A university field-robotics laboratory studies how small vehicles cross stairs, broken concrete and ditches. Its wheeled platforms stop at the first kerb, and its fixed-track ones are too long to turn on a stair landing. It needs a skid-steered robot whose tracks change shape while it runs, between a compact triangle and a long flat loop. The robot carries its own computer and is driven by radio. Two people lift it out of a van and set it down on wet, gritty ground.

People work close to it. A button on the vehicle, a radio command or a lost link must take power from the motors. The robot must then stay where it is, on a slope too, and keep its track shape.

The maker is a small machine shop with one fitter. It has no moulds or press tools and no budget for them. Its deburring drum takes pieces up to 300 mm long.

| Item | Target or limit |
|---|---|
| Volume | 5 a year |
| Compact shape, to fit the van's crate | 750 long x 600 wide x 800 mm high |
| Lowest shape, to pass under obstacles | at most 250 mm high |
| Mass, ready to run | at most 40 kg |
| Step to climb | 300 mm |
| Gap to cross | 350 mm |
| Speed on level ground | 1.4 m/s |
| Supply | 48 V, matching the laboratory's chargers |
| Running time | 1.5 h at a mean 240 W |
| Power off | holds on a 30° slope and keeps its track shape |
| Weather | outdoors, showers and grit; no immersion |
| Materials and bought units | about €12,000 a robot |

The designer's answer:

**1. Loads from the brief**

I aim at 30.4 kg and allow for growth, so loads use 34 kg.
- Slope: 34 × 9.81 × sin 30° = 167 N.
- Side push that tips the robot over the track's outer edge: 34 × 9.81 × 0.227 m = 76 N m. I let one flipper root take all of it.

**2. How far the third wheel must reach**

Each side gets one endless track round two body sprockets and a planet sprocket on a long flipper. Separate flipper tracks would need more belts and drives.

The track's outer radius at a sprocket is 106 mm, so a flat loop is at least 212 mm high. With the flipper at 45°, the planet's tread must clear a 300 mm step, so its upright rise must be at least 300 / sin 45° = 424 mm. The crate allows 800 − 212 = 588 mm. I take 475 mm, or 478 mm once tensioned.

The body axles stand 438 mm apart. They straddle a 350 mm gap with 44 mm to spare at each end while the flippers swing from front to rear.

**3. Keeping the track tight through the swing**

On a plain pivot, the two upper runs need 2 × 525.5 mm upright but only 2 × 477.7 mm flat. That leaves 96 mm of slack, and the lugs would jump. A cam groove could correct this, but it is a long, precise surface open to grit.

An ellipse with its foci at the body axles keeps the length constant. A trammel draws it: the root slides level, and a crank pin 48 mm away slides upright. After tensioning, the length error is only about 0.4 mm, which the tensioner takes up.

The slides are bought 12 mm profile rails, 150 mm long. Travel of 96 mm plus a 45.4 mm carriage fits. Axles spread to the crate's limit, 538 mm, would need a 71 mm crank and rails of at least 187 mm.

**4. Which motor swings the flipper**

A root motor would ride on a moving slide and add nothing to the drive of the tracks. Instead, the planet's motor walks along the held track. It turns once per flipper turn when flat and 3.36 times when upright (1 + 219/92.9).

Holding a flat flipper with its track takes about 15 N m. Pressing the body up takes about 21 N m a side. Both are estimates to be tested. A gearless motor would have to make this torque itself; ahead of a 9:1 planetary stage, 15 N m becomes 1.7 N m.

So I buy six equal 48 V actuators: 15 N m rated, 30 N m peak, with a 22 N m spring-applied brake. One type for every axle serves the cost aim. How long they may press above their rating has to be worked out. Their brakes leave too little margin under a raised body, so ones with at least 31.5 N m must still be found before release.

**5. Twenty teeth and 71 lugs**

The axle distance is exactly 15 pitches of 29.2 mm, so both runs mesh with the middle sprocket when the flipper lies flat. Twenty teeth give a pitch radius of 92.9 mm. Each sprocket has a removable side ring, so the endless track slides on sideways.

Eight acetal rollers carry the runs between the body sprockets.

**6. The flipper's root**

The crank shaft is 20 mm 42CrMo4, to be induction-hardened where two needle cups run; the model doesn't say so yet. At the 19 mm circlip groove, 76 N m gives 76,000 / 673 = 113 MPa, before the notch effect, which is still to be calculated. The level carriages are 85 mm apart, so with the flipper upright each takes 76,000 / 85 = 894 N against a rated 3.72 kN.

The crank pin's bearing floats in its bridge, so the root's thrust washers alone locate the crank.

**7. Tension beside the track**

The planet's motor bracket slides on two 10 mm rods. Two springs push it out with about 450 N, or 450 / (2 cos 24.6°) = 247 N in each run. One motor at peak shifts 323 N between runs, so the slack one keeps about 86 N.

The rods lie 47 mm outside the track's centre. I allow 1.6 kN for a jammed track at the stop: 1,600 × 47 / (2 × 94 mm³) = 400 MPa at the thread roots. The rods are therefore 420 stainless, hardened and tempered to 30 HRC.

**8. Hanging the chassis between the tracks**

Each side frame is screwed to two blocks sliding on upright shafts. Travel is 3 mm down and 8 mm up before soft sleeves cushion it. Ball bushes on the inner shafts take the tilt. With 34 kg on one side, 334 N × 57 mm / (2 × 62 mm) = 154 N a bush, against 410 N rated. The outer shafts only guide springs, so they run with play in bronze bushes.

**9. Power, stop and moving cables**

A 48 V, 10 Ah pack holds 480 Wh. The stop contact is in series with the contactor's coil; when the motor bus drops, all six brakes fall in. The computer and the logic share a fuse ahead of the contactor and stay on.

The planet's cable rolls in a U on the frame, passes a slip ring at the root and runs inside the arm. It then bows to the motor so that the tensioner can move. Vents cool the chassis, a drip roof shields board and contactor, and the floor drains.

**Making five a year**

The cost aim and the lack of tooling rule out castings and mouldings. The left track module is the right one turned half round, so no machined piece is handed.
- Milled 6061: frames, bridges, blocks, bulkheads, waist walls, suspension bars, flipper arms and heads, planet brackets, rod caps.
- Turned, then milled, 6061: sprockets and hubs.
- Laser-cut 5052, bent where needed: floor, cover, panels, corner walls, suspension plates, drip roof, sprocket rings.
- Turned steel: shafts, pins, axles and rods; running surfaces ground where needed.
- Wound spring steel: suspension and tension springs.
- Turned acetal: rollers. Milled 42CrMo4: crank webs. Cut TPU tube: suspension sleeves.
- Bought: actuators, rails, bearings, slip rings, electrical units. A belt maker vulcanises the track to order.

Pieces over 300 mm miss the deburring drum, so the mill chamfers the milled ones and the sheets are deburred by hand.

**Assembly and service**

1. Screw bulkheads and walls to the floor; fit electronics, battery and panels.
2. Build the suspension cages with shafts, springs and blocks.
3. On the bench, fit rails, roller axles, motors and trammel to each frame.
4. Screw the frames to the blocks; add slip rings and body sprockets.
5. Slide on the tracks; close the sprockets with their rings; fit the rollers.
6. Slide each complete flipper onto its key and into the track with the spring nuts slack; close the planet and set the tension.
7. Plug in, test the stop circuit, then fit drip roof and cover.

To change a track, slacken the spring nuts, take off the planet's ring, unplug and remove the flipper, then take off the rollers and body-sprocket rings.

**Check against the brief**

- Volume: met; no piece needs a mould or press tool of the shop's own.
- Crate: met; 650 mm long, about 535 mm over the planet cables, 690 mm high, within 750 x 600 x 800 mm.
- Lowest shape: met, about 215 of 250 mm, because the upper rollers lift the track by 3 mm.
- Mass: met on estimate, 30.4 to 34 kg of 40 kg; to be weighed.
- Step: the planet's tread clears 338 mm at 45°; the climb is to be tested.
- Gap: the axles straddle it; the crossing is to be tested.
- Speed: met; 162 rpm × 0.584 m = 1.58 m/s against 1.4 m/s; at 162 rpm each motor still gives about 6 N m.
- Supply: 48 V nominal, 54.6 V full; the laboratory must say whether its chargers and their plugs match.
- Running time: met; 480 / 240 = 2.0 h nominal against 1.5 h, so cold and age may take a quarter.
- Slope hold: the brakes suffice; 167 N × 0.093 m = 15.5 N m against 4 × 22 N m. Grip is to be tested.
- Shape hold: missed with the body raised. A flat flipper needs 15 of 22 N m, which is to be tested, but a raised body needs about 21, which is too little margin where it could sink onto a hand or foot. Before release, the modelled actuators must give way to ones with brakes of at least 1.5 × 21 = 31.5 N m that hold a raised body with the power off; it has to be worked out whether these fit inside the sprockets' 114 mm bore, and what they add to the cost and to the flippers' mass, which raises both torques. The model still has the actuators with 22 N m brakes.
- Stop by button, radio or lost link: provided; to be tested.
- Showers and grit: to be tested.
- Lifting by two: 34 / 2 = 17 kg each; the model has no handles yet, and needs them clear of the tracks.
- Stair landing: it turns on the spot within about 0.8 m; the landing's size is to be asked.
- Cost: not costed; materials and bought units must be priced first. Equal actuators, shared modules and no moulds of our own serve it; the made-to-order track works against it.

Weak spots still open before release:
- Belly clearance is about 27 mm, and 19 mm when the bump sleeves begin to press. If it grounds in tests on broken concrete, the chassis must sit higher.
- Only the controller limits the swing to ±120°. At 140° and full bump, the pin bridge meets a suspension plate. Hard stops on the upright rails must be added.
- Six motors at peak want 54 A through a 40 A fuse; the controller must cap their sum below that.
- The rails rely on their own seals; if grit gets past these in the test, they need covers.
- With the flipper flat, a jammed track twists the two level carriages along their rails with 1,600 N × 63 mm = 101 N m. That is 50 N m each, above the 36 N m or so listed for this size: it needs larger rails, then a load test.
- The 76 N m side push on a flipper loads each ball bush with 76,000 / (2 × 62) = 613 N, above its 410 N rating; larger bushes and shafts are needed.
- The arm-to-head splice sees 75 N m with a jammed track and needs a stress sum and a load test.

design.py (build123d, millimetres) builds the pieces and their assembly, and ends with product, the parts list, where each made piece names the folder of its shop programs. Its other words: bodies: what moves as one, the first standing still; joins: how the copies of a body hold; joints: a tree, each at 0 in the pose drawn; stops: copies that meet at the end of a range; loops: pins that close a linkage; couples: gears, screws, belts and cables; rolls: how it runs on the floor; springs: their two ends; cables: drawn only; order: each copy with the way it comes from, and how far; show: about six seconds of the product at work; along: threaded on before the wire is fixed; yearly: how many are made in a year; spec: the ratings, loads, sizes and flows of such a product; drives: what moves each axis; tolerances: datums, sizes and fits that matter, by piece. Part 1 of 3:

FILE: design.py
"""V2: a skid-steered robot whose two tracks change from a triangle to a flat loop.

The pieces of a track module are drawn with X along the robot, Y up from the axle line and Z outward.
Sizes that end in _W are distances outward from the robot's middle plane.
"""

import math
from collections import defaultdict

from build123d import *


# The ellipse and the track
FLIPPER_L = 523.48  # crank pin q to the planet's centre, before the tensioner takes up the track
CRANK = 48  # crank pin q to the flipper's root p
SWING = 120  # each way from upright: flat at 90, and 30 more to press the body up; at 140 and full bump the pin bridge meets the suspension plate
AXLE_X = math.sqrt(FLIPPER_L**2 - (FLIPPER_L - CRANK) ** 2)  # the body sprockets stand at the foci
TEETH, LINKS = 20, 71
BASE_LINKS = 15  # a whole number from axle to axle, so that both runs mesh with the middle sprocket when the flipper lies flat
TRACK_PITCH = 2 * AXLE_X / BASE_LINKS
PITCH_R = TEETH * TRACK_PITCH / math.tau  # the cords lie in the middle of the belt
STRAND_L = (LINKS - TEETH - BASE_LINKS) * TRACK_PITCH / 2  # each of the track's two upper runs
PLANET_Y = math.sqrt(STRAND_L**2 - AXLE_X**2)
STRAND = math.degrees(math.atan2(AXLE_X, PLANET_Y))  # their lean
WALK = 1 + AXLE_X / PITCH_R  # turns of the planet's motor to one of the upright flipper, with the track held
TRACK_W, TRACK_WIDE = 202, 50
RIM_R, BELT_T, TREAD_H, TREAD_BAR_H = 88, 10, 8, 4
TREAD_ROOT, TREAD_TIP, KNOB_WIDE = 14, 9, 12
LUG_H, LUG_ROOT, LUG_TIP = 13, (21, 20), (8, 9)  # along and across the track
AXLE_Z = RIM_R + BELT_T + TREAD_H

# Screws and fits
PITCH = {3: 0.5, 4: 0.7, 5: 0.8, 6: 1, 12: 1.75}
CORE = {3: 2.5, 4: 3.3, 5: 4.2, 6: 5, 12: 10.2}
CLEAR = {3: 3.4, 4: 4.5, 5: 5.5, 6: 6.6}
SINK = {3: 6.72, 4: 8.96}  # countersinks for ISO 10642
CAP_BORE, CAP_DEEP = 6, 3  # counterbore for ISO 4762 M3
LEAD_IN = 0.5
SLIP, PRESS = 0.04, 0.025  # clearance and interference, both on the shaft
JOURNAL_TIGHT, JOURNAL_EASY = 0.005, 0.02  # a turning journal is k5; a bearing slides on one that stands still
SEAT_TIGHT, CUP_TIGHT, ACETAL_TIGHT = 0.02, 0.03, 0.08  # by which a bearing's seat is smaller than the bearing
GLUE_GAP = 0.03  # for retaining compound

# Motor, hub and sprockets
MOTOR_D, MOTOR_CASE_L, MOTOR_L = 98, 43, 47
MOTOR_SPIGOT, MOTOR_SPIGOT_H = 30, 2
MOTOR_PCD, OUTPUT_D, OUTPUT_PCD = 84, 72, 61
MOTOR_PLUG_X, MOTOR_PLUG, PLUG_WINDOW = -31, (8, 14, 6), (12, 20)
HUB_FLANGE_T, HUB_L, HUB_BOSS_D, HUB_PILOT_D, HUB_PILOT_H, HUB_BORE, HUB_PCD = 5, 7, 50, 24, 2.5, 16, 41
SPROCKET_WIDE, RING_T, FACE_T, PLANET_PROUD = 34, 3, 4, 11
CUP_D, MOUTH_D, MOUTH_DEEP, DRUM_BORE = 122, 126, 26, 114
WINDOW_D, WINDOW_R, RING_SCREW_R = 28, 42, 76
GAP_AT, GAP_R, GAP_FLARE = 75, 6, 24  # the gap between two teeth: centre and radius of its root, angle of its flanks
RING_SCREW_DEEP = 9

# Side frame, rails and rollers
FRAME_W, FRAME_T, FRAME_X, FRAME_Y = 155, 6, 267, 62
FRAME_EAR_Y, FRAME_EAR_ROOT, FRAME_EAR_TIP = 78, 26, 13
CRANK_SLOT, FRAME_VENT, FRAME_VENT_R = (138, 40), (12, 14), 28
FRAME_POCKET_X, FRAME_POCKET, FRAME_POCKET_DEEP = 138, (62, 44), 2
FEED_X, FEED_SLOT, FEED_TIE_X = 159, (22, 15), 80  # the slip ring's feed comes through the frame here, plug and all
FEED_Y, FEED_BEND_X, FEED_LEAD_X = (-24, 11), 126, 23.5  # its fixed and its moving leg, its rolling bend, its way into the slip ring
FEED_GUARD_X, FEED_GUARD, FEED_GUARD_SCREW_Y, FEED_GUARD_LIFT = 130, (60, 76), 33, 10
RAIL_L, RAIL_WIDE, RAIL_T, RAIL_PITCH = 150, 12, 8, 25  # miniature profile rail 12
CARRIAGE_H, CARRIAGE_WIDE, CARRIAGE_L, CARRIAGE_HOLES = 13, 27, 45.4, 20
RAIL_SEAT = 1  # depth of the groove that aligns a rail
RAIL_Y, RAIL_X = 42.5, 91.5
ROLLER_Y = (-53, 56)
ROLLER_D, ROLLER_DISC, ROLLER_HUB_D, ROLLER_L, ROLLER_W = 70, 14, 40, 39, 190
ROLLER_BEVEL = 3  # clears the lugs when the track lies against the sprocket rings
ROLLER_BORE, ROLLER_SEATS = 19, (7, 9)  # depth of the inner and the outer bearing seat
AXLE_FLANGE_D, AXLE_FLANGE_T, AXLE_D, AXLE_PILOT_D, AXLE_PILOT_L = 30, 4, 14, 8, 4
AXLE_HOLES, SPACER_D, SPACER_BORE = (19, 11), 13, 10.2
BEARING_ROLLER, BEARING_PIN = (10, 22, 6, 13.8), (12, 24, 6, 15.8)  # 6900, 6901, sealed: bore, outside, width, inner ring

# Trammel
ROOT_BRIDGE, ROOT_BRIDGE_T, ROOT_HUB_D = (40, 116), 10, 38
ROOT_PAD_H, ROOT_EAR = 6, 9
BEARING_ROOT, CUP_SUNK = (20, 26, 16), 0.3  # needle cup HK2016 2RS: bore, outside, width
THRUST_WASHER, END_PLAY = (36, 20.2, 1.5), 0.25  # the play at each washer is more than the widths scatter
PIN_BRIDGE, PIN_BRIDGE_T, PIN_BOSS, PIN_BOSS_H, PIN_BORE = (210, 32), 8, 42, 7, 20
WEB_WIDE, WEB_HUB_D, WEB_T, WEB_GAP = 22, 34, 10, 1
SHAFT_D, WEB_SEAT_D, PIN_SEAT_D, PIN_L = BEARING_ROOT[0], 12, 10, 23
PIN_COLLAR_D, PIN_COLLAR_T, PIN_FLOAT = 15, 2, 0.6  # the pin's bearing is pressed up to this collar, and has room to float in its bridge
WEB_KEY, ARM_KEY = (4, 8, 2.5, 1.8), (6, 14, 3.5, 2.8)  # DIN 6885 A: width, length, depth in the shaft and in the hub
CIRCLIP_GROOVE, CIRCLIP_SLOT, CIRCLIP_T = 19, 1.3, 1.2  # DIN 471, 20 x 1.2
MAGNET = (6, 2.5)
ENCODER_HOLES, ENCODER_T = 32, 8
SLIP_RING_D, SLIP_RING_L, SLIP_RING_HOLES, SLIP_RING_FOOT, SLIP_COLLAR_D, SLIP_COLLAR_L = 56, 34, 64, 3, 36, 10
SLIP_RING_LIFT, SLIP_RING_EYE = 1, 5  # the ring rides on the crank, clear of the bridge; its ears have play all round on two shoulder screws
SLIP_RACE_D, SLIP_RACE_Z, SLIP_RACE_L = 44, 24, 4  # the ring's own ball bearing, which holds the stator on the rotor
SHOULDER_D, SHOULDER_L, SHOULDER_THREAD_L, SHOULDER_NECK, SHOULDER_HEAD = 4, 6, 7, (2.2, 1.5), (7, 3)  # shoulder screw 4 x 6, M3

# Flipper
ARM_W, ARM_WIDE, ARM_T, ARM_SHOULDER, ARM_TIP, TONGUE = 238, 38, 22, 285, 329, 22
ARM_BORE_DEEP = 18
GROOVE_X, GROOVE_WIDE, GROOVE_DEEP, GROOVE_Y = 9, 13, 6, (20, 252)
DUCT_WIDE, DUCT_DEEP, DUCT_Y, DUCT_EXIT = 12, 10, (28, 281), 256  # the cable's way inside the arm
ARM_PLUG_Y, ARM_PLUG, PLUG_NOSE = 36, (12, 15, 5.4), (6, 14, 4)  # on the arm's inner face, open to a finger from the side
ARM_SOCKET, SOCKET_FLANGE, SOCKET_TAIL, SOCKET_SCREW = (14, 17, 7), (24, 30, 1.5), (10, 8, 8), (-12, 11)
EXIT_SCREW, EXIT_FLANGE_T = (12.5, 262), 1.5
ARM_COVER_WIDE, ARM_COVER_T, ARM_COVER_Y, ARM_SCREW_X, ARM_SCREW_Y = 32, 1.5, (52, 258), 10.5, (60, 152, 243)
GUARD_Y, GUARD_SCREW = (262, 285), (13, 277)
SPLICE_T, SPLICE_Y, SPLICE_LOW, SPLICE_HIGH = 2, (288, 328), (16.5, 296), (6, 320)
HEAD_WIDE, HEAD_T, HEAD_Y, HEAD_SLANT, FORK_WIDE = 44, 25, (289, 367), 12, TONGUE + 0.1
HEAD_SCREW_Y, TONGUE_SCREW, TIE_Z, TIE_Y, LOCK_Y = 310, (7.5, 322), 18, 355, 347
HEAD_EYE_Y, HEAD_EYE_Z = 322, 6.5  # the screw of the cable tie
TIE_BORE, TIE_WINDOW_Y, TIE_WINDOW = 8, 337, (28, 5)
ROD_X, ROD_W, ROD_M, ROD_D, ROD_FOOT, ROD_DOG = 12, 249, 12, 10, 340, 9
ROD_HOLE_DEEP = (20, 29)
PLATE_T, BLOCK_WIDE, BLOCK_H, BLOCK_T, BLOCK_EDGE = 4, 46, 36, 26, 3
ROD_BUSH, SHAFT_BUSH = (10, 16, 16, 22, 3), (8, 12, 12, 16, 2)  # bore, outside, length, flange, its thickness
TENSION_TRAVEL = (-10, 6)
TENSION_SPRING = {"wire": 3, "outer": 19, "active_coils": 8, "free_length": 55, "fitted_length": 46}  # 450 N the pair: the slack run stays taut at peak torque
CAP_T, CAP_H, CAP_SEAT = 20, 12, 4
NUT_H, THIN_NUT_H = 10.8, 6  # ISO 4032 and ISO 4035 M12

# Chassis and suspension
CHASSIS_Z, CHASSIS_X, CHASSIS_W, CHASSIS_H = 99, 266, 138, 75
WAIST_X, WAIST_W, WAIST_CUT = 150, 87, 20
FLOOR_T, COVER_T, PANEL_T = 3, 2, 2
VENTS, VENT_PITCH, VENT_X, VENT_W, VENT_RUN, VENT_WIDE, VENT_HOLE = 16, 25, -202.5, 48, 30, 8, 7
BULKHEAD_T, BULKHEAD_REBATE, BULKHEAD_WINDOW = 12, 3, (224, 55)
CAGE_W, CAGE_H, BAR_T, CAGE_GAP = 154, 120, 8, 0.5
BAR_WINDOW_X, BAR_WINDOW_W = 110, 104
LID_X, LID_W, LID_T, LID_SCREW_X = 134, 93, 2, 117
LID_NOTCH = (30, 12)  # clears an upright carriage over the suspension's whole travel
POST_SCREW_W, END_SCREW_W, PANEL_SCREW = (142.5, 150), 82, (128, 31)
WALL_W, WALL_T, WALL_X, WALL_POCKET, WALL_POCKET_DEEP, WALL_SCREW_X = 94, 6, 130, (216, 52), 4, 90
LEDGE_WIDE, LEDGE_T, LEDGE_SCREW_X, LEDGE_FLOOR_X = 15, 8, 50, 100
SHEET_T, BEND_R = 1.5, 1.5
TAB_X, TAB_H, TAB_SCREW, END_TAB_W, END_TAB_SCREW, CABLE_X, CABLE_SLOT = 112, 56, (120, 16), 117, (124, 18), 165, (36, 15)
GROMMET_X, GROMMET_D, WALL_TIE_X = 55, 12, 85
GUIDE_X, GUIDE_W, GUIDE_SEAT = 127, (115, 145), 3
BALL_BUSH, BUSH_RELIEF = (12, 21, 30), 14  # LM12UU, two on each main shaft: they take all that tilts a track module
GUIDE_D, GUIDE_PLAY = 8, 0.1  # the outer shafts only carry the springs
SLIDER_Z, SLIDER_H, SLIDER_WIDE, SLIDER_HOLES = 2, 24, 36, (25, 14)
SLIDER_BOSS_D, SLIDER_BOSS_Z = 27, (-45, 47)
DOWEL, DOWEL_SUNK, DOWEL_HOLE = (4, 12), 8, 4.1  # ISO 2338
REBOUND, BUMP, SLEEVE_D, SLEEVE_BORE = 3, 8, 11, 7.8  # the travel until a soft sleeve begins to cushion it
BUTTON_Y, STOP_HOLE, POWER_HOLE = 78, 16.2, 22.2  # on the rear panel
CHARGE_Y, CHARGE_HOLE, CHARGE_L = 48, 16.2, 18  # on the rear panel
CHARGE_BEAD = (13, -2, -0.5, 0.7, 0.3)  # by which its rubber cap snaps in
DRAINS, DRAIN_D = ((135, 76), (245, 72)), 5
PILLAR_X = -227

# What the chassis holds
BATTERY_X, BATTERY, STRAP_X, STRAP_WIDE, STRAP_SUNK, STRAP_FOOT, STRAP_HOLE = 35, (160, 120, 60), (-5, 70), 16, 2, 15, 3.8
PAD, PAD_SQUEEZED = (20, 120, 3), 2  # foam under the battery
COMPUTER_X, COMPUTER, COMPUTER_HOLES = 188, (112, 116, 40), (95, 95)
CONTACTOR_AT, CONTACTOR_D, CONTACTOR_H, CONTACTOR_HOLES, CONTACTOR_FOOT = (-76, -28), 38, 42, 52, 4
RECEIVER_AT, RECEIVER = (32, 21), (40, 22, 10)  # on the battery, with its antenna under the vents
BOARD_X, BOARD, BOARD_T, BOARD_HOLES, BOARD_LIFT = -163, (110, 130), 1.6, (100, 120), 8
FUSE_AT = (46, 0)
ROOF_X, ROOF, ROOF_LIP, ROOF_LIFT = -136, (172, 144), 10, 60  # keeps what drips through the vents off board and contactor
RESISTOR_AT, RESISTOR, RESISTOR_HOLES, RESISTOR_FOOT = (-203, 108), (64, 45, 15), 76, 2
SOCKET_Y, SOCKET_PITCH = 58, 25  # the three motor sockets along each side of the board
SOCKETS = {"battery": (46, 28), "contactor": (46, -28), "coil": (20, -36), "stop": (-47, -32), "receiver": (-47, 32), "right encoder": (-8, -36),
           "left encoder": (-8, 36), "computer link": (-47, 0), "computer supply": (20, 36), "resistor": (39, 42)}

# Cables and their ties
MOTOR_CABLE, POWER_WIRE, SIGNAL_CABLE, SLIP_LEAD_R = 5, 4.5, 3.5, 21
CABLE_TIE_BUNDLE, CABLE_TIE_W, CABLE_TIE_T = MOTOR_CABLE, 3.6, 1.2
CABLE_TIE_HEAD_L, CABLE_TIE_HEAD_W, CABLE_TIE_HEAD_H, CABLE_TIE_HOLE, CABLE_TIE_EYE_T = 6.4, 8.8, 4.6, 4.4, 1.8  # with an M4 screw eye

# Worked out
EYE_REACH, EYE_RISE = CABLE_TIE_HOLE + CABLE_TIE_HEAD_H + MOTOR_CABLE / 2, (MOTOR_CABLE + CABLE_TIE_T + CABLE_TIE_HEAD_L) / 2  # from a tie's screw to its cable
ROLLER_SEAT, ROOT_SEAT = BEARING_ROLLER[1] - ACETAL_TIGHT, BEARING_ROOT[1] - CUP_TIGHT
PIN_SEAT, PIN_SEAT_DEEP = BEARING_PIN[1], PIN_COLLAR_T - WEB_GAP + BEARING_PIN[2] + PIN_FLOAT  # H7: the load stands still on the outer ring, which slides in by hand
FRAME_OUT_W = FRAME_W + FRAME_T
ROOT_BRIDGE_W = FRAME_OUT_W - RAIL_SEAT + CARRIAGE_H
ROOT_TOP = ROOT_BRIDGE_T + ROOT_PAD_H
ROOT_FACE_W = ROOT_BRIDGE_W + ROOT_TOP
SLIP_RING_W = ROOT_FACE_W + SLIP_RING_LIFT
POCKET_W = FRAME_OUT_W - FRAME_POCKET_DEEP
PIN_BRIDGE_W = FRAME_W + RAIL_SEAT - CARRIAGE_H
WEB_W = PIN_BRIDGE_W + WEB_GAP
SPROCKET_W = TRACK_W - SPROCKET_WIDE / 2
PLANET_MOTOR_W = SPROCKET_W - PLANET_PROUD + FACE_T + HUB_L + MOTOR_L
BUSH_Y = BLOCK_H / 2 + ROD_BUSH[4]  # from the planet's centre to the flanges of the bushes
CAP_Y = PLANET_Y + BUSH_Y + TENSION_TRAVEL[1]
ROD_L = CAP_Y + CAP_SEAT - ROD_FOOT
ROD_SHOULDER = PLANET_Y - BUSH_Y + TENSION_TRAVEL[0] - ROD_FOOT
SHAFT_L = ARM_W + ARM_BORE_DEEP - WEB_W
ROOT_HUB_L = ROOT_BRIDGE_W - WEB_W - WEB_T - THRUST_WASHER[2] - END_PLAY
SHAFT_GROOVE = ROOT_FACE_W + END_PLAY + THRUST_WASHER[2] - WEB_W
KEYS = {"Web key": (WEB_KEY, WEB_SEAT_D, WEB_T / 2 - 0.5), "Arm key": (ARM_KEY, SHAFT_D, SHAFT_L - ARM_BORE_DEEP / 2)}  # its sizes, its seat, its place
WEB_KEY_TOP, ARM_KEY_TOP = WEB_SEAT_D / 2 + WEB_KEY[3], SHAFT_D / 2 + ARM_KEY[3]
EXIT_Y = (DUCT_EXIT + DUCT_Y[1]) / 2
AXLE_SHOULDER = ROLLER_W + ROLLER_SEATS[0] - BEARING_ROLLER[2] - FRAME_OUT_W
SPACER_L = ROLLER_L - sum(ROLLER_SEATS)
AXLE_L = AXLE_SHOULDER + SPACER_L + 2 * BEARING_ROLLER[2] - 0.3
UPPER_GAP = CAGE_H / 2 - SLIDER_Z - SLIDER_H / 2 - SHAFT_BUSH[4]
LOWER_GAP = UPPER_GAP + 2 * SLIDER_Z
UPPER_SPRING = {"wire": 2, "outer": 16, "active_coils": 10, "free_length": 58, "fitted_length": UPPER_GAP}
LOWER_SPRING = {**UPPER_SPRING, "fitted_length": LOWER_GAP}
GUIDE_L = CAGE_H + 2 * GUIDE_SEAT
BULKHEAD_X, POST_W = FRAME_X - BULKHEAD_T, CHASSIS_W + CAGE_GAP
FLOOR_Z = CHASSIS_Z - CHASSIS_H / 2
BATTERY_TOP = PAD_SQUEEZED + BATTERY[2]
ROOF_Z = BOARD_LIFT + BOARD_T + ROOF_LIFT
STRAP_SCREW_Y = BATTERY[1] / 2 + SHEET_T + STRAP_FOOT - 6


def circle_of(radius, count, start=0):
    return [(radius * math.cos(a), radius * math.sin(a)) for a in (math.radians(start + 360 * k / count) for k in range(count))]


def four(x, y, at=(0, 0)):
    return [(at[0] + i * x, at[1] + j * y) for i, j in ((-1, -1), (1, -1), (1, 1), (-1, 1))]


def pair(x, y):
    return [(-x, y), (x, y)]


def at_height(z, points):
    return [(x, y, z) for x, y in points]


# Hole patterns
MOTOR_HOLES = circle_of(MOTOR_PCD / 2, 8, 22.5)
OUTPUT_HOLES = circle_of(OUTPUT_PCD / 2, 6)
HUB_HOLES = circle_of(HUB_PCD / 2, 6, 30)
WINDOWS = circle_of(WINDOW_R, 6)
RING_HOLES = circle_of(RING_SCREW_R, TEETH, 180 / TEETH)
RAIL_HOLES = [RAIL_PITCH * (k - 2.5) for k in range(6)]
ROLLERS = [(x, y) for y in ROLLER_Y for x in (-RAIL_X, RAIL_X)]
AXLE_SCREWS = four(AXLE_HOLES[0] / 2, AXLE_HOLES[1] / 2)
FRAME_MOTOR_HOLES = [(s * AXLE_X + x, y) for s in (-1, 1) for x, y in MOTOR_HOLES]
FRAME_PLUG_WINDOWS = pair(AXLE_X + MOTOR_PLUG_X, 0)
FRAME_VENTS = pair(AXLE_X + FRAME_VENT_R, 0) + four(AXLE_X, FRAME_VENT_R)
FRAME_AXLE_HOLES = [(a + x, b + y) for a, b in ROLLERS for x, y in AXLE_SCREWS]
LEVEL_RAIL_HOLES = [(x, y) for y in (-RAIL_Y, RAIL_Y) for x in RAIL_HOLES]
UPRIGHT_RAIL_HOLES = [(x, y) for x in (-RAIL_X, RAIL_X) for y in RAIL_HOLES]
FRAME_SLIDER_HOLES = [p for x in (-GUIDE_X, GUIDE_X) for p in four(SLIDER_HOLES[0] / 2, SLIDER_HOLES[1] / 2, (x, CHASSIS_Z + SLIDER_Z - AXLE_Z))]
FRAME_DOWEL_HOLES = [(s * GUIDE_X + x, y) for s in (-1, 1) for x, y in pair(SLIDER_HOLES[0] / 2, CHASSIS_Z + SLIDER_Z - AXLE_Z)]
ROOT_BRIDGE_HOLES = [p for y in (-RAIL_Y, RAIL_Y) for p in four(CARRIAGE_HOLES / 2, CARRIAGE_HOLES / 2, (0, y))]
PIN_BRIDGE_HOLES = [p for x in (-RAIL_X, RAIL_X) for p in four(CARRIAGE_HOLES / 2, CARRIAGE_HOLES / 2, (x, 0))]
SLIP_RING_SCREWS = [(0, -SLIP_RING_HOLES / 2), (0, SLIP_RING_HOLES / 2)]
ARM_COVER_HOLES = [p for y in ARM_SCREW_Y for p in pair(ARM_SCREW_X, y)]
ARM_SOCKET_HOLES = [(SOCKET_SCREW[0], ARM_PLUG_Y + s * SOCKET_SCREW[1]) for s in (-1, 1)]
MAIN_GUIDES, SPRUNG_GUIDES = (pair(GUIDE_X, w) for w in GUIDE_W)
GUIDES = MAIN_GUIDES + SPRUNG_GUIDES
LID_HOLES = [p for w in GUIDE_W for p in pair(LID_SCREW_X, w)]
LID_MIDDLE = (0, WALL_W + WALL_T / 2)
BAR_HOLES = [p for w in POST_SCREW_W for p in pair(FRAME_X - BULKHEAD_T / 2, w)] + pair(WALL_SCREW_X, LID_MIDDLE[1])
END_SCREW_Z = (BULKHEAD_T - BULKHEAD_REBATE) / 2
LEDGE_SCREW_W = WAIST_W - 4
COVER_HOLES = four(BULKHEAD_X + END_SCREW_Z, END_SCREW_W) + [(0, -LEDGE_SCREW_W), (0, LEDGE_SCREW_W), (PILLAR_X, 0)]
FLOOR_LEDGE_HOLES = four(LEDGE_FLOOR_X, LEDGE_SCREW_W) + COVER_HOLES[4:6]
BOARD_SCREWS = four(BOARD_HOLES[0] / 2, BOARD_HOLES[1] / 2, (BOARD_X, 0))
COMPUTER_SCREWS = four(COMPUTER_HOLES[0] / 2, COMPUTER_HOLES[1] / 2, (COMPUTER_X, 0))
CONTACTOR_SCREWS = [(CONTACTOR_AT[0], CONTACTOR_AT[1] + s * CONTACTOR_HOLES / 2) for s in (-1, 1)]
STRAP_SCREWS = [(x, s * STRAP_SCREW_Y) for x in STRAP_X for s in (-1, 1)]
RESISTOR_SCREWS = [(RESISTOR_AT[0] + s * RESISTOR_HOLES / 2, RESISTOR_AT[1]) for s in (-1, 1)]
FRAME_TIE_HOLES = pair(FEED_TIE_X, FEED_Y[0] + EYE_REACH)
FRAME_GUARD_HOLES = four(FEED_GUARD_X, FEED_GUARD_SCREW_Y)
FEED_GUARD_HOLES = [(0, -FEED_GUARD_SCREW_Y), (0, FEED_GUARD_SCREW_Y)]
WALL_TIE_HOLES = pair(WALL_TIE_X, AXLE_Z - CHASSIS_Z - EYE_REACH)
HEAD_TIE_HOLES = {s: (s * HEAD_WIDE / 2, HEAD_EYE_Y, HEAD_EYE_Z) for s in (-1, 1)}
WALL_LEDGE_HOLES = four(LEDGE_SCREW_X, (CHASSIS_H - LEDGE_T) / 2)

ABOVE = (Align.CENTER, Align.CENTER, Align.MIN)
BELOW = (Align.CENTER, Align.CENTER, Align.MAX)
FROM_Y = (Align.CENTER, Align.MIN)


# Features that several pieces have; each goes down from the active locations
def facing(way, points):
    return Locations(*[Plane(p, z_dir=way).location for p in points])


def bore(d, depth):
    Cylinder(d / 2, depth, align=BELOW, mode=Mode.SUBTRACT)


def seat(d, depth):
    """A bore that something fits, with its lead-in."""
    bore(d, depth)
    Cone(d / 2, d / 2 + LEAD_IN, LEAD_IN, align=BELOW, mode=Mode.SUBTRACT)


def tapped(m, depth):
    """A blind thread; the core hole goes three pitches deeper."""
    bore(m, depth)
    bore(CORE[m], depth + 3 * PITCH[m])


def rims(part, z):
    return part.edges().filter_by(GeomType.CIRCLE).filter_by(lambda e: abs(e.arc_center.Z - z) < 1e-4)


def stepped(*steps):
    """The half section of a shaft from (diameter, start, end, chamfer at the start, chamfer at the end)."""
    points = [(0, steps[0][1])]
    for d, start, end, first, last in steps:
        points += [(d / 2 - first, start)] * bool(first) + [(d / 2, start + first), (d / 2, end - last)] + [(d / 2 - last, end)] * bool(last)
    with BuildSketch(Plane.XZ) as half:
        with BuildLine():
            Polyline(*dict.fromkeys(points), (0, steps[-1][2]), close=True)
        make_face()
    return half.sketch


def strip(line):
    """The section of a bent sheet about its middle line."""
    with BuildSketch() as section:
        with BuildLine():
            FilletPolyline(*line, radius=BEND_R + SHEET_T / 2)
        trace(line_width=SHEET_T)
    return section.sketch


def tube(outside, inside, length, edge=0):
    with BuildPart() as part:
        Cylinder(outside / 2, length, align=ABOVE)
        Hole(inside / 2)
        if edge:
            chamfer(part.edges().filter_by(GeomType.CIRCLE), edge)
    return part.part


# Track and sprockets
CORNERS = [Vector(-AXLE_X, 0), Vector(AXLE_X, 0), Vector(0, PLANET_Y), Vector(-AXLE_X, 0)]


def on_track(s):
    """Centre of the bend and direction of the outward normal, s along the pitch line from under the rear axle."""
    normals = [-90, STRAND, 180 - STRAND, 270]
    for k in range(3):
        run = CORNERS[k + 1] - CORNERS[k]
        if s <= run.length:
            return CORNERS[k] + run.normalized() * s, normals[k]
        s -= run.length
        wrap = math.radians(normals[k + 1] - normals[k]) * PITCH_R
        if s <= wrap:
            return CORNERS[k + 1], normals[k] + math.degrees(s / PITCH_R)
        s -= wrap


LUGS = [on_track((k + 0.5) * TRACK_PITCH) for k in range(LINKS)]


def track_outline(radius):
    with BuildSketch() as outline:
        Polygon((-AXLE_X, 0), (AXLE_X, 0), (0, PLANET_Y), align=None)
        offset(amount=radius)
    return outline.sketch


def make_track():
    back = RIM_R + BELT_T
    with BuildPart() as link:  # the tread and the drive lug of one pitch
        with BuildSketch():
            Polygon((back - 2, -TREAD_ROOT / 2), (back + TREAD_H, -TREAD_TIP / 2), (back + TREAD_H, TREAD_TIP / 2), (back - 2, TREAD_ROOT / 2), align=None)
        extrude(amount=TRACK_WIDE / 2, both=True)
        groove = (TRACK_WIDE - 3 * KNOB_WIDE) / 2
        with Locations(*[(back + TREAD_BAR_H + TREAD_H / 2, 0, s * (KNOB_WIDE + groove) / 2) for s in (-1, 1)]):
            Box(TREAD_H, TREAD_ROOT, groove, mode=Mode.SUBTRACT)
        with BuildSketch(Plane.YZ.offset(RIM_R + 1)):
            Rectangle(*LUG_ROOT)
        with BuildSketch(Plane.YZ.offset(RIM_R - LUG_H)):
            Rectangle(*LUG_TIP)
        loft()
    with BuildPart() as track:
        extrude(track_outline(back), amount=TRACK_WIDE / 2, both=True)
        extrude(track_outline(RIM_R), amount=TRACK_WIDE / 2, both=True, mode=Mode.SUBTRACT)
        with Locations(*[Location(centre, normal) for centre, normal in LUGS]):
            add(link.part)
    return track.part


def tooth_gap():
    flare = math.radians(GAP_FLARE)
    root = (GAP_AT - GAP_R * math.sin(flare), GAP_R * math.cos(flare))
    tip = (RIM_R + 2, root[1] + (RIM_R + 2 - root[0]) * math.tan(flare))
    with BuildSketch() as gap:
        with BuildLine():
            ThreePointArc(root, (GAP_AT - GAP_R, 0), (root[0], -root[1]))
            Polyline(root, tip, (tip[0], -tip[1]), (root[0], -root[1]))
        make_face()
    return gap.sketch


def sprocket(proud):
    """A drum with a back flange, twenty teeth and a pierced face; the ring closes the tooth gaps."""
    teeth_top, top, gap = SPROCKET_WIDE - RING_T, SPROCKET_WIDE + proud, tooth_gap()
    with BuildPart() as wheel:
        Cylinder(RIM_R, teeth_top, align=ABOVE)
        Cylinder(CUP_D / 2, top, align=ABOVE)
        chamfer(rims(wheel, top), 1.5 if proud else LEAD_IN)
        with facing((0, 0, -1), [(0, 0, 0)]):
            bore(MOUTH_D, MOUTH_DEEP)
            bore(DRUM_BORE, top - FACE_T)
        with BuildSketch(Plane.XY.offset(RING_T)):
            with PolarLocations(0, TEETH):
                add(gap)
        extrude(amount=teeth_top, mode=Mode.SUBTRACT)
        with Locations((0, 0, top), Location((0, 0, top - FACE_T), (180, 0, 0))):
            seat(HUB_PILOT_D, FACE_T)
        with Locations(*at_height(top, WINDOWS)):
            bore(WINDOW_D, FACE_T)
        with Locations(*at_height(top, HUB_HOLES)):
            CounterSinkHole(CLEAR[4] / 2, SINK[4] / 2, counter_sink_angle=90)
        with Locations(*at_height(teeth_top, RING_HOLES)):
            tapped(3, RING_SCREW_DEEP)
    return wheel.part


def make_body_sprocket():
    return sprocket(0)


def make_planet_sprocket():
    return sprocket(PLANET_PROUD)


def make_sprocket_ring():
    with BuildPart() as ring:
        Cylinder(RIM_R, RING_T, align=ABOVE)
        Hole(CUP_D / 2 + 0.2)
        with Locations(*at_height(RING_T, RING_HOLES)):
            CounterSinkHole(CLEAR[3] / 2, SINK[3] / 2, counter_sink_angle=90)
    return ring.part


def make_motor_hub():
    with BuildPart() as hub:
        revolve(stepped((OUTPUT_D, 0, HUB_FLANGE_T, LEAD_IN, LEAD_IN), (HUB_BOSS_D, HUB_FLANGE_T, HUB_L, 0, LEAD_IN), (HUB_PILOT_D - SLIP, HUB_L, HUB_L + HUB_PILOT_H, 0, LEAD_IN)), Axis.Z)
        Hole(HUB_BORE / 2)
        with facing((0, 0, -1), [(0, 0, 0)]):
            seat(MOTOR_SPIGOT, MOTOR_SPIGOT_H + 0.5)
        with Locations(*at_height(HUB_FLANGE_T, OUTPUT_HOLES)):
            CounterSinkHole(CLEAR[4] / 2, SINK[4] / 2, counter_sink_angle=90)
        with Locations(*HUB_HOLES):
            Hole(4 / 2)
    return hub.part


# Side frame and rollers
def make_side_frame():
    ears = [(x + dx, y) for x in (-RAIL_X, RAIL_X) for dx, y in ((-FRAME_EAR_ROOT, FRAME_Y), (-FRAME_EAR_TIP, FRAME_EAR_Y), (FRAME_EAR_TIP, FRAME_EAR_Y), (FRAME_EAR_ROOT, FRAME_Y))]
    upper = [(-FRAME_X, FRAME_Y), *ears, (FRAME_X, FRAME_Y)]
    with BuildPart() as frame:
        with BuildSketch() as plate:
            Polygon(*[(x, -y) for x, y in upper], *upper[::-1], align=None)
            fillet(plate.vertices(), 6)
            SlotOverall(*CRANK_SLOT, mode=Mode.SUBTRACT)
            with Locations(*FRAME_PLUG_WINDOWS):
                RectangleRounded(*PLUG_WINDOW, 3.5, mode=Mode.SUBTRACT)
            with Locations(*FRAME_VENTS):
                RectangleRounded(*FRAME_VENT, 3.5, mode=Mode.SUBTRACT)
            with Locations(*pair(FEED_X, 0)):
                SlotOverall(*FEED_SLOT, rotation=90, mode=Mode.SUBTRACT)
        extrude(amount=FRAME_T)
        with BuildSketch(Plane.XY.offset(FRAME_T)):
            with Locations(*pair(FRAME_POCKET_X, 0)):
                RectangleRounded(*FRAME_POCKET, 6)
        extrude(amount=-FRAME_POCKET_DEEP, mode=Mode.SUBTRACT)
        with BuildSketch(Plane.XY.offset(FRAME_T)):  # seats of the level rails
            with Locations((0, -RAIL_Y), (0, RAIL_Y)):
                RectangleRounded(RAIL_L + 7, RAIL_WIDE + 0.1, 3.5)
        extrude(amount=-RAIL_SEAT, mode=Mode.SUBTRACT)
        with BuildSketch():  # seats of the upright rails
            with Locations(*pair(RAIL_X, 0)):
                Rectangle(RAIL_WIDE + 0.1, 3 * FRAME_EAR_Y)
        extrude(amount=RAIL_SEAT, mode=Mode.SUBTRACT)
        with Locations(*at_height(FRAME_T, pair(AXLE_X, 0))):
            seat(MOTOR_SPIGOT, FRAME_T)
        with Locations(*at_height(FRAME_T, ROLLERS)):
            seat(AXLE_PILOT_D, FRAME_T)
        with facing((0, 0, -1), at_height(0, FRAME_MOTOR_HOLES)):
            CounterSinkHole(CLEAR[4] / 2, SINK[4] / 2, counter_sink_angle=90)
        with Locations(*LEVEL_RAIL_HOLES, *UPRIGHT_RAIL_HOLES, *FRAME_AXLE_HOLES, *FRAME_GUARD_HOLES):
            Hole(3 / 2)
        with Locations(*FRAME_SLIDER_HOLES):
            Hole(CLEAR[4] / 2)
        with Locations(*FRAME_DOWEL_HOLES):
            Hole(DOWEL_HOLE / 2)
        with Locations(*FRAME_TIE_HOLES):
            Hole(4 / 2)
    return frame.part


def make_feed_guard():
    """Keeps the rolling bend of the slip ring's feed flat on the frame, away from sprocket and track."""
    with BuildPart() as guard:
        with BuildSketch():
            RectangleRounded(*FEED_GUARD, 5)
            with Locations(*FEED_GUARD_HOLES):
                Circle(CLEAR[3] / 2, mode=Mode.SUBTRACT)
        extrude(amount=SHEET_T)
    return guard.part


def make_roller():
    with BuildPart() as roller:
        revolve(stepped((ROLLER_HUB_D, 0, ROLLER_L - ROLLER_DISC, 1, 0), (ROLLER_D, ROLLER_L - ROLLER_DISC, ROLLER_L, ROLLER_BEVEL, 1)), Axis.Z)
        Hole(ROLLER_BORE / 2)
        with facing((0, 0, -1), [(0, 0, 0)]):
            seat(ROLLER_SEAT, ROLLER_SEATS[0])
        with Locations((0, 0, ROLLER_L)):
            seat(ROLLER_SEAT, ROLLER_SEATS[1])
    return roller.part


def make_roller_axle():
    with BuildPart() as axle:
        revolve(stepped((AXLE_PILOT_D - SLIP, -AXLE_PILOT_L, 0, LEAD_IN, 0), (AXLE_FLANGE_D, 0, AXLE_FLANGE_T, LEAD_IN, LEAD_IN),
                        (AXLE_D, AXLE_FLANGE_T, AXLE_SHOULDER, 0, LEAD_IN), (BEARING_ROLLER[0] - JOURNAL_EASY, AXLE_SHOULDER, AXLE_L, 0, LEAD_IN)), Axis.Z)
        with Locations(*AXLE_SCREWS):
            Hole(CLEAR[3] / 2)
        with Locations((0, 0, AXLE_L)):
            tapped(6, 12)
    return axle.part


def make_roller_spacer():
    return tube(SPACER_D, SPACER_BORE, SPACER_L)


# Trammel
def make_root_bridge():
    """Joins the two level carriages, and carries the flipper's root."""
    with BuildPart() as bridge:
        with BuildSketch():
            RectangleRounded(*ROOT_BRIDGE, 5)
        extrude(amount=ROOT_BRIDGE_T)
        with BuildSketch(Plane.XY.offset(ROOT_BRIDGE_T)) as pad:  # keeps the slip ring from turning, and parts the bearings
            Circle(ROOT_HUB_D / 2)
            SlotCenterToCenter(SLIP_RING_HOLES, ROOT_EAR, rotation=90)
            fillet(pad.vertices().filter_by(lambda v: 1 < abs(v.Y) < ROOT_HUB_D / 2), 6.5)
        extrude(amount=ROOT_PAD_H)
        Cylinder(ROOT_HUB_D / 2, ROOT_HUB_L, align=BELOW)
        with Locations((0, 0, ROOT_TOP), Location((0, 0, -ROOT_HUB_L), (180, 0, 0))):
            seat(ROOT_SEAT, ROOT_TOP + ROOT_HUB_L)
        with Locations(*at_height(ROOT_BRIDGE_T, ROOT_BRIDGE_HOLES)):
            CounterBoreHole(CLEAR[3] / 2, CAP_BORE / 2, CAP_DEEP)
        with Locations(*at_height(ROOT_TOP, SLIP_RING_SCREWS)):
            tapped(3, 9)
    return bridge.part


def make_pin_bridge():
    """Joins the two upright carriages, and carries the crank pin; its z points into the chassis."""
    top = PIN_BRIDGE_T + PIN_BOSS_H
    with BuildPart() as bridge:
        with BuildSketch():
            RectangleRounded(*PIN_BRIDGE, 5)
        extrude(amount=PIN_BRIDGE_T)
        Box(PIN_BOSS, PIN_BRIDGE[1], top, align=ABOVE)
        Hole(PIN_BORE / 2)
        with facing((0, 0, -1), [(0, 0, 0)]):
            seat(PIN_SEAT, PIN_SEAT_DEEP)
        with Locations(*at_height(PIN_BRIDGE_T, PIN_BRIDGE_HOLES)):
            CounterBoreHole(CLEAR[3] / 2, CAP_BORE / 2, CAP_DEEP)
        with Locations(*at_height(top, pair(ENCODER_HOLES / 2, 0))):
            tapped(3, 6)
    return bridge.part


SHAFT_STEPS = {
    "web seat": (WEB_SEAT_D + PRESS, 0, WEB_T, LEAD_IN, 0),
    "journal": (SHAFT_D - JOURNAL_TIGHT, WEB_T, SHAFT_GROOVE, 0, 0),  # h5: the needles run on it
    "groove": (CIRCLIP_GROOVE, SHAFT_GROOVE, SHAFT_GROOVE + CIRCLIP_SLOT, 0, 0),
    "arm seat": (SHAFT_D - JOURNAL_EASY, SHAFT_GROOVE + CIRCLIP_SLOT, SHAFT_L, 0, 1),
}
PIN_STEPS = {
    "journal": (BEARING_PIN[0] + JOURNAL_TIGHT, WEB_T - PIN_L, -PIN_COLLAR_T, LEAD_IN, 0),
    "collar": (PIN_COLLAR_D, -PIN_COLLAR_T, 0, 0, 0),
    "web seat": (PIN_SEAT_D + PRESS, 0, WEB_T, 0, LEAD_IN),
}


def make_crank_shaft():
    with BuildPart() as shaft:
        revolve(stepped(*SHAFT_STEPS.values()), Axis.Z)
        for (wide, length, sunk, _), d, z in KEYS.values():  # both keyways look toward the planet
            with BuildSketch(Plane.XZ.offset(sunk - d / 2)):
                with Locations((0, z)):
                    SlotOverall(length, wide, rotation=90)
            extrude(amount=-wide, mode=Mode.SUBTRACT)
        with Locations((0, 0, SHAFT_L)):
            tapped(6, 12)
    return shaft.part


def make_crank_web():
    with BuildPart() as web:
        with BuildSketch() as outline:
            Circle(WEB_HUB_D / 2)  # backs the thrust washer
            with Locations((-CRANK / 2, 0)):
                SlotCenterToCenter(CRANK, WEB_WIDE)
            fillet(outline.vertices().filter_by(lambda v: -WEB_HUB_D / 2 < v.X < 0), 8)
            Rectangle(WEB_KEY_TOP, WEB_KEY[0], align=(Align.MIN, Align.CENTER), mode=Mode.SUBTRACT)
        extrude(amount=WEB_T)
        for x, d in ((0, WEB_SEAT_D), (-CRANK, PIN_SEAT_D)):
            with Locations((x, 0, WEB_T), Location((x, 0, 0), (180, 0, 0))):
                seat(d, WEB_T)
    return web.part


def make_crank_pin():
    with BuildPart() as pin:
        revolve(stepped(*PIN_STEPS.values()), Axis.Z)
        with facing((0, 0, -1), [(0, 0, WEB_T - PIN_L)]):
            bore(MAGNET[0] + 0.1, MAGNET[1])
    return pin.part


# Flipper
def make_flipper_arm():
    with BuildPart() as arm:
        with BuildSketch() as outline:
            Rectangle(ARM_WIDE, ARM_SHOULDER, align=FROM_Y)
            Rectangle(TONGUE, ARM_TIP, align=FROM_Y)
            fillet(outline.vertices().group_by(Axis.Y)[-1], 5)
            fillet(outline.vertices().filter_by(lambda v: abs(v.Y - ARM_SHOULDER) < 0.1 and abs(v.X) < TONGUE / 2 + 1), 4.5)
            Circle(ARM_WIDE / 2)
        extrude(amount=ARM_T)
        with BuildSketch(Plane.XY.offset(ARM_T)):
            with Locations(*pair(GROOVE_X, GROOVE_Y[0])):
                RectangleRounded(GROOVE_WIDE, GROOVE_Y[1] - GROOVE_Y[0], 4.5, align=FROM_Y)
        extrude(amount=-GROOVE_DEEP, mode=Mode.SUBTRACT)
        for start, depth in ((DUCT_Y[0], DUCT_DEEP), (DUCT_EXIT, ARM_T)):
            with BuildSketch():
                with Locations((0, start)):
                    RectangleRounded(DUCT_WIDE, DUCT_Y[1] - start, 4.5, align=FROM_Y)
            extrude(amount=depth, mode=Mode.SUBTRACT)
        with facing((0, 0, -1), [(0, 0, 0)]):
            seat(SHAFT_D, ARM_BORE_DEEP)
        with BuildSketch():  # blind keyway, with the cutter's round end
            with Locations((0, ARM_KEY_TOP / 2)):
                SlotCenterToCenter(ARM_KEY_TOP, ARM_KEY[0], rotation=90)
        extrude(amount=ARM_BORE_DEEP, mode=Mode.SUBTRACT)
        Hole(CLEAR[6] / 2)
        with facing((0, 0, -1), at_height(0, ARM_COVER_HOLES + ARM_SOCKET_HOLES + pair(*GUARD_SCREW))):
            tapped(3, 8)
        with facing((0, 0, -1), at_height(0, pair(*SPLICE_HIGH))):
            tapped(4, 10)
        with Locations((0, HEAD_SCREW_Y, ARM_T)):
            tapped(4, 9)
        with Locations(*at_height(ARM_T, pair(*EXIT_SCREW) + pair(*TONGUE_SCREW))):
            tapped(3, 6.5)
        with facing((0, 1, 0), [(0, ARM_TIP, TIE_Z)]):
            tapped(4, 10.5)
    return arm.part


def make_arm_cover():
    with BuildPart() as cover:
        with BuildSketch():
            with Locations((0, ARM_COVER_Y[0])):
                RectangleRounded(ARM_COVER_WIDE, ARM_COVER_Y[1] - ARM_COVER_Y[0], 3, align=FROM_Y)
            with Locations(*ARM_COVER_HOLES):
                Circle(CLEAR[3] / 2, mode=Mode.SUBTRACT)
        extrude(amount=ARM_COVER_T)
    return cover.part


def make_cable_guard():
    with BuildPart() as guard:
        with BuildSketch() as flat:
            with Locations((0, GUARD_Y[0])):
                Rectangle(ARM_WIDE, GUARD_Y[1] - GUARD_Y[0], align=FROM_Y)
            chamfer(flat.vertices().group_by(Axis.Y)[0], 8)
            fillet(flat.vertices(), 2)
            with Locations((0, GUARD_Y[0] + 6)):
                SlotOverall(13, 4, mode=Mode.SUBTRACT)
            with Locations(*pair(*GUARD_SCREW)):
                SlotOverall(9, CLEAR[3], rotation=90, mode=Mode.SUBTRACT)
        extrude(amount=ARM_COVER_T)
    return guard.part


def make_splice_plate():
    low, high = SPLICE_Y
    with BuildPart() as plate:
        with BuildSketch() as flat:
            Polygon((-HEAD_WIDE / 2, low), (HEAD_WIDE / 2, low), (HEAD_WIDE / 2, low + 16), (TONGUE / 2 + 2, high), (-TONGUE / 2 - 2, high), (-HEAD_WIDE / 2, low + 16), align=None)
            fillet(flat.vertices(), 3)
            for m, (x, y) in ((5, SPLICE_LOW), (4, SPLICE_HIGH)):
                with Locations(*pair(x, y)):
                    Circle(CLEAR[m] / 2, mode=Mode.SUBTRACT)
        extrude(amount=SPLICE_T)
    return plate.part


def make_flipper_head():
    """Forks over the arm's tongue, and holds the two tension rods."""
    low, high = HEAD_Y
    with BuildPart() as head:
        with BuildSketch(Plane.YZ):
            Polygon((low, 0), (high, 0), (high, HEAD_T), (low + HEAD_SLANT, HEAD_T), (low, HEAD_T - HEAD_SLANT), align=None)
        extrude(amount=HEAD_WIDE / 2, both=True)
        with BuildSketch():
            with Locations((0, ARM_TIP)):
                RectangleRounded(FORK_WIDE, 60, 4.5, align=(Align.CENTER, Align.MAX))
        extrude(amount=ARM_T, mode=Mode.SUBTRACT)
        with facing((0, 1, 0), [(0, high, TIE_Z)]):
            bore(CLEAR[4], high - ARM_TIP)
            bore(TIE_BORE, high - TIE_Y)
        with BuildSketch(Plane.XY.offset(HEAD_T)):  # the tie screw shows in this window
            with Locations((0, TIE_WINDOW_Y)):
                SlotOverall(*TIE_WINDOW, rotation=90)
        extrude(amount=TIE_Z - HEAD_T, mode=Mode.SUBTRACT)
        with facing((0, 1, 0), [(x, high, ROD_W - ARM_W) for x in (-ROD_X, ROD_X)]):
            bore(ROD_M, ROD_HOLE_DEEP[0])
            bore(CORE[ROD_M], ROD_HOLE_DEEP[1])
        with Locations(*at_height(HEAD_T, pair(ROD_X, LOCK_Y))):
            bore(4, HEAD_T - ROD_W + ARM_W)
        with Locations((0, HEAD_SCREW_Y, HEAD_T)):
            bore(CLEAR[4], HEAD_T)
        with Locations(*at_height(HEAD_T, pair(*TONGUE_SCREW))):
            bore(CLEAR[3], HEAD_T - ARM_T)
        with facing((0, 0, -1), at_height(0, pair(*SPLICE_LOW))):
            tapped(5, 10)
        for s, point in HEAD_TIE_HOLES.items():
            with facing((s, 0, 0), [point]):
                bore(4, (HEAD_WIDE - FORK_WIDE) / 2)
    return head.part


ROD_STEPS = {
    "dog point": (ROD_D, 0, ROD_DOG, LEAD_IN, 0),
    "thread": (ROD_M, ROD_DOG, ROD_SHOULDER, 0, 0),
    "guide": (ROD_D - SLIP, ROD_SHOULDER, ROD_L, 0, LEAD_IN),
}


def make_tension_rod():
    """The track pulls beside the rods and bends them: they are hardened and tempered, and ground where the bushes slide."""
    with BuildPart() as rod:
        revolve(stepped(*ROD_STEPS.values()), Axis.Z)
        with Locations((0, 0, ROD_L)):
            tapped(5, 10)
    return rod.part


def make_planet_bracket():
    with BuildPart() as bracket:
        Cylinder(MOTOR_D / 2, PLATE_T, align=ABOVE)
        Box(BLOCK_WIDE, BLOCK_H, PLATE_T + BLOCK_T, align=ABOVE)
        chamfer(bracket.faces().sort_by(Axis.Z)[-1].edges().filter_by(Axis.Y), BLOCK_EDGE)
        with BuildSketch():
            with Locations((MOTOR_PLUG_X, 0)):
                RectangleRounded(*PLUG_WINDOW, 3.5)
        extrude(amount=PLATE_T, mode=Mode.SUBTRACT)
        with facing((0, 0, -1), [(0, 0, 0)]):
            seat(MOTOR_SPIGOT, MOTOR_SPIGOT_H + 0.5)
        with Locations(*MOTOR_HOLES):
            Hole(CLEAR[4] / 2)
        with facing((0, 1, 0), [(x, BLOCK_H / 2, ROD_W - PLANET_MOTOR_W) for x in (-ROD_X, ROD_X)]):
            seat(ROD_BUSH[1], BLOCK_H)
    return bracket.part


def make_rod_cap():
    with BuildPart() as cap:
        with BuildSketch():
            RectangleRounded(BLOCK_WIDE, CAP_T, 3)
        extrude(amount=CAP_H)
        with facing((0, 0, -1), at_height(0, pair(ROD_X, 0))):
            seat(ROD_D, CAP_SEAT)
            bore(CLEAR[5], CAP_H)
    return cap.part


def coil(spring):
    # the room that a coil spring takes as fitted
    return tube(spring["outer"], spring["outer"] - 2 * spring["wire"], spring["fitted_length"])


def make_tension_spring():
    return coil(TENSION_SPRING)

# Suspension
def make_suspension_bar():
    """Top or bottom of a suspension cage; z = 0 is the face toward the springs."""
    x, w = WAIST_X - CAGE_GAP, WAIST_W + CAGE_GAP
    half = [(x - WAIST_CUT, w), (x, w + WAIST_CUT), (x, POST_W), (FRAME_X, POST_W), (FRAME_X, CAGE_W), (BAR_WINDOW_X, CAGE_W), (BAR_WINDOW_X, BAR_WINDOW_W)]
    with BuildPart() as bar:
        with BuildSketch() as outline:
            Polygon(*half, *[(-a, b) for a, b in half[::-1]], align=None)
            fillet(outline.vertices().filter_by(lambda v: abs(v.X) < WAIST_X and v.Y < CAGE_W - 1), 6)
        extrude(amount=BAR_T)
        for d, points in ((BALL_BUSH[0], MAIN_GUIDES), (GUIDE_D, SPRUNG_GUIDES)):
            with facing((0, 0, -1), at_height(0, points)):
                seat(d, GUIDE_SEAT)
                bore(CLEAR[4], BAR_T)
        with Locations(*at_height(BAR_T, BAR_HOLES)):
            CounterBoreHole(CLEAR[3] / 2, CAP_BORE / 2, CAP_DEEP)
        with Locations(*LID_HOLES):
            Hole(3 / 2)
        with Locations(LID_MIDDLE):
            Hole(CLEAR[3] / 2)
    return bar.part


def make_suspension_plate():
    with BuildPart() as plate:
        with BuildSketch() as flat:
            with Locations((0, LID_W)):
                Rectangle(2 * LID_X, CAGE_W - LID_W, align=FROM_Y)
            chamfer(flat.vertices().group_by(Axis.Y)[0], 8)
            with Locations(*pair(RAIL_X, CAGE_W)):  # the upright rails and their carriages pass here
                Rectangle(LID_NOTCH[0], 2 * LID_NOTCH[1], mode=Mode.SUBTRACT)
            fillet(flat.vertices(), 2)
            with Locations(*GUIDES):
                Circle(CLEAR[4] / 2, mode=Mode.SUBTRACT)
            with Locations(*LID_HOLES, LID_MIDDLE):
                Circle(CLEAR[3] / 2, mode=Mode.SUBTRACT)
        extrude(amount=LID_T)
    return plate.part


def guide_shaft(d):
    with BuildPart() as shaft:
        revolve(stepped((d, 0, GUIDE_L, LEAD_IN, LEAD_IN)), Axis.Z)
        with Locations((0, 0, GUIDE_L), Location((0, 0, 0), (180, 0, 0))):
            tapped(4, 11)
    return shaft.part


def make_guide_shaft():
    return guide_shaft(GUIDE_D - GUIDE_PLAY)


def make_main_guide_shaft():
    return guide_shaft(BALL_BUSH[0] - SLIP)  # its chrome brings it to g6


SLIDER_FACE, SLIDER_BOSS = FRAME_W - GUIDE_W[1], (0, GUIDE_W[0] - GUIDE_W[1])
SLIDER_SCREWS = [(x, SLIDER_FACE, z) for x, z in four(SLIDER_HOLES[0] / 2, SLIDER_HOLES[1] / 2, (0, SLIDER_H / 2))]
SLIDER_DOWELS = [(x, SLIDER_FACE, z) for x, z in pair(SLIDER_HOLES[0] / 2, SLIDER_H / 2)]
BALL_BUSH_SEAT, DOWEL_SEAT = BALL_BUSH[1] + GLUE_GAP, DOWEL[0] - SEAT_TIGHT


def make_suspension_block():
    """A pad that the springs hold and the side frame is screwed to, and a tall boss with a ball bush in each end."""
    r, (low, high) = SLIDER_BOSS_D / 2, SLIDER_BOSS_Z
    half = [(r, SLIDER_BOSS[1]), (r, -20), (SLIDER_WIDE / 2, -6), (SLIDER_WIDE / 2, SLIDER_FACE)]
    with BuildPart() as block:
        with BuildSketch() as outline:
            Polygon(*half, *[(-x, y) for x, y in half[::-1]], align=None)
            fillet(outline.vertices().filter_by(lambda v: SLIDER_BOSS[1] + 1 < v.Y < 0), 9)
        extrude(amount=SLIDER_H)
        with Locations((*SLIDER_BOSS, low)):
            Cylinder(r, high - low, align=ABOVE)
        with Locations((*SLIDER_BOSS, high), Location((*SLIDER_BOSS, low), (180, 0, 0))):
            seat(BALL_BUSH_SEAT, BALL_BUSH[2])
            bore(BUSH_RELIEF, high - low)
        with Locations((0, 0, SLIDER_H), Location((0, 0, 0), (180, 0, 0))):
            seat(SHAFT_BUSH[1], SLIDER_H)
        with facing((0, 1, 0), SLIDER_SCREWS):
            tapped(4, 10)
        with facing((0, 1, 0), SLIDER_DOWELS):
            bore(DOWEL_SEAT, DOWEL_SUNK + 2)
    return block.part


def make_upper_spring():
    return coil(UPPER_SPRING)


def make_lower_spring():
    return coil(LOWER_SPRING)


def make_bump_sleeve():
    return tube(SLEEVE_D, SLEEVE_BORE, UPPER_GAP - BUMP)


def make_rebound_sleeve():
    return tube(SLEEVE_D, SLEEVE_BORE, LOWER_GAP - REBOUND)


# Chassis
def deck_outline():
    quarter = [(CHASSIS_X, CHASSIS_W), (WAIST_X, CHASSIS_W), (WAIST_X, WAIST_W + WAIST_CUT), (WAIST_X - WAIST_CUT, WAIST_W)]
    half = quarter + [(-x, y) for x, y in quarter[::-1]]
    with BuildSketch() as outline:
        Polygon(*half, *[(-x, -y) for x, y in half], align=None)
        fillet(outline.vertices().filter_by(lambda v: abs(v.X) < WAIST_X + 1), 6)
    return outline.sketch


DRAIN_HOLES = [p for drain in DRAINS for p in four(*drain)]
VENT_HOLES = [(VENT_X + k * VENT_PITCH, 0) for k in range(VENTS)]
VENT_SLOTS = {s: [(x + VENT_RUN / 2, s * (VENT_W - VENT_RUN / 2)) for x, _ in VENT_HOLES] for s in (-1, 1)}


def make_floor():
    with BuildPart() as floor:
        extrude(deck_outline(), amount=FLOOR_T)
        with Locations(*COVER_HOLES[:4], COVER_HOLES[-1], *FLOOR_LEDGE_HOLES, *BOARD_SCREWS, *COMPUTER_SCREWS, *CONTACTOR_SCREWS, *STRAP_SCREWS, *RESISTOR_SCREWS):
            Hole(CLEAR[3] / 2)
        with Locations(*DRAIN_HOLES):
            Hole(DRAIN_D / 2)
    return floor.part


def make_top_cover():
    with BuildPart() as cover:
        extrude(deck_outline(), amount=COVER_T)
        with BuildSketch():
            for s in (-1, 1):
                with Locations(*VENT_SLOTS[s]):
                    SlotCenterToCenter(VENT_RUN * math.sqrt(2), VENT_WIDE, rotation=-45 * s)
            with Locations(*VENT_HOLES):
                Circle(VENT_HOLE / 2)
            with Locations(*COVER_HOLES):
                Circle(CLEAR[3] / 2)
        extrude(amount=COVER_T, mode=Mode.SUBTRACT)
    return cover.part


BULKHEAD_DECK_HOLES = {s: [(x, s * CHASSIS_H / 2, END_SCREW_Z) for x in (-END_SCREW_W, END_SCREW_W)] for s in (-1, 1)}
BULKHEAD_POST_HOLES = {s: [(k * w, s * CAGE_H / 2, BULKHEAD_T / 2) for k in (-1, 1) for w in POST_SCREW_W] for s in (-1, 1)}
BULKHEAD_RAIL = (CHASSIS_H - BULKHEAD_WINDOW[1]) / 2


def make_bulkhead():
    """An end of the chassis with the two corner posts of the suspension cages; z points away from the middle."""
    with BuildPart() as bulkhead:
        with BuildSketch():
            Rectangle(2 * CAGE_W, CAGE_H)
            Rectangle(2 * POST_W, CAGE_H, mode=Mode.SUBTRACT)
            Rectangle(2 * POST_W, CHASSIS_H)
            with Locations(*four(POST_W - 4.5, CHASSIS_H / 2)):  # reliefs for the corners of floor and cover
                Circle(4.5, mode=Mode.SUBTRACT)
            RectangleRounded(*BULKHEAD_WINDOW, 6, mode=Mode.SUBTRACT)
        extrude(amount=BULKHEAD_T)
        with Locations((0, 0, BULKHEAD_T)):
            Box(2 * POST_W, CAGE_H, BULKHEAD_REBATE, align=BELOW, mode=Mode.SUBTRACT)
        with Locations(*four(*PANEL_SCREW)):
            Hole(4 / 2)
        with Locations(*four(*END_TAB_SCREW)):
            Hole(3 / 2)
        for s in (-1, 1):
            with facing((0, s, 0), BULKHEAD_DECK_HOLES[s]):
                bore(3, BULKHEAD_RAIL)
            with facing((0, s, 0), BULKHEAD_POST_HOLES[s]):
                tapped(3, 9)
    return bulkhead.part


def panel(*buttons):
    with BuildPart() as sheet:
        with BuildSketch():
            RectangleRounded(2 * CHASSIS_W, CHASSIS_H - 0.5, 1)
            with Locations(*four(*PANEL_SCREW)):
                Circle(CLEAR[4] / 2, mode=Mode.SUBTRACT)
            for x, d in buttons:
                with Locations((x, 0)):
                    Circle(d / 2, mode=Mode.SUBTRACT)
        extrude(amount=PANEL_T)
    return sheet.part


def make_front_panel():
    return panel()


def make_rear_panel():
    return panel((BUTTON_Y, STOP_HOLE), (-BUTTON_Y, POWER_HOLE), (-CHARGE_Y, CHARGE_HOLE))


WALL_EDGE_HOLES = {s: [(x, s * CAGE_H / 2, WALL_T / 2) for x in (-WALL_SCREW_X, 0, WALL_SCREW_X)] for s in (-1, 1)}


def make_waist_wall():
    with BuildPart() as wall:
        Box(2 * WALL_X, CAGE_H, WALL_T, align=ABOVE)
        with BuildSketch(Plane.XY.offset(WALL_T)):
            RectangleRounded(*WALL_POCKET, 8)
        extrude(amount=-WALL_POCKET_DEEP, mode=Mode.SUBTRACT)
        with Locations(*WALL_LEDGE_HOLES):
            Hole(CLEAR[3] / 2)
        with Locations(*four(*TAB_SCREW)):
            Hole(3 / 2)
        with Locations((GROMMET_X, 0)):
            Hole(GROMMET_D / 2)
        with Locations(*WALL_TIE_HOLES):
            Hole(CLEAR[4] / 2)
        for s in (-1, 1):
            with facing((0, s, 0), WALL_EDGE_HOLES[s]):
                tapped(3, 9)
    return wall.part


LEDGE_DECK_HOLES = [(x, LEDGE_SCREW_W - WALL_W + LEDGE_WIDE / 2, LEDGE_T / 2) for x in (-LEDGE_FLOOR_X, 0, LEDGE_FLOOR_X)]
LEDGE_WALL_HOLES = [(x, LEDGE_WIDE / 2, 0) for x in (-LEDGE_SCREW_X, LEDGE_SCREW_X)]
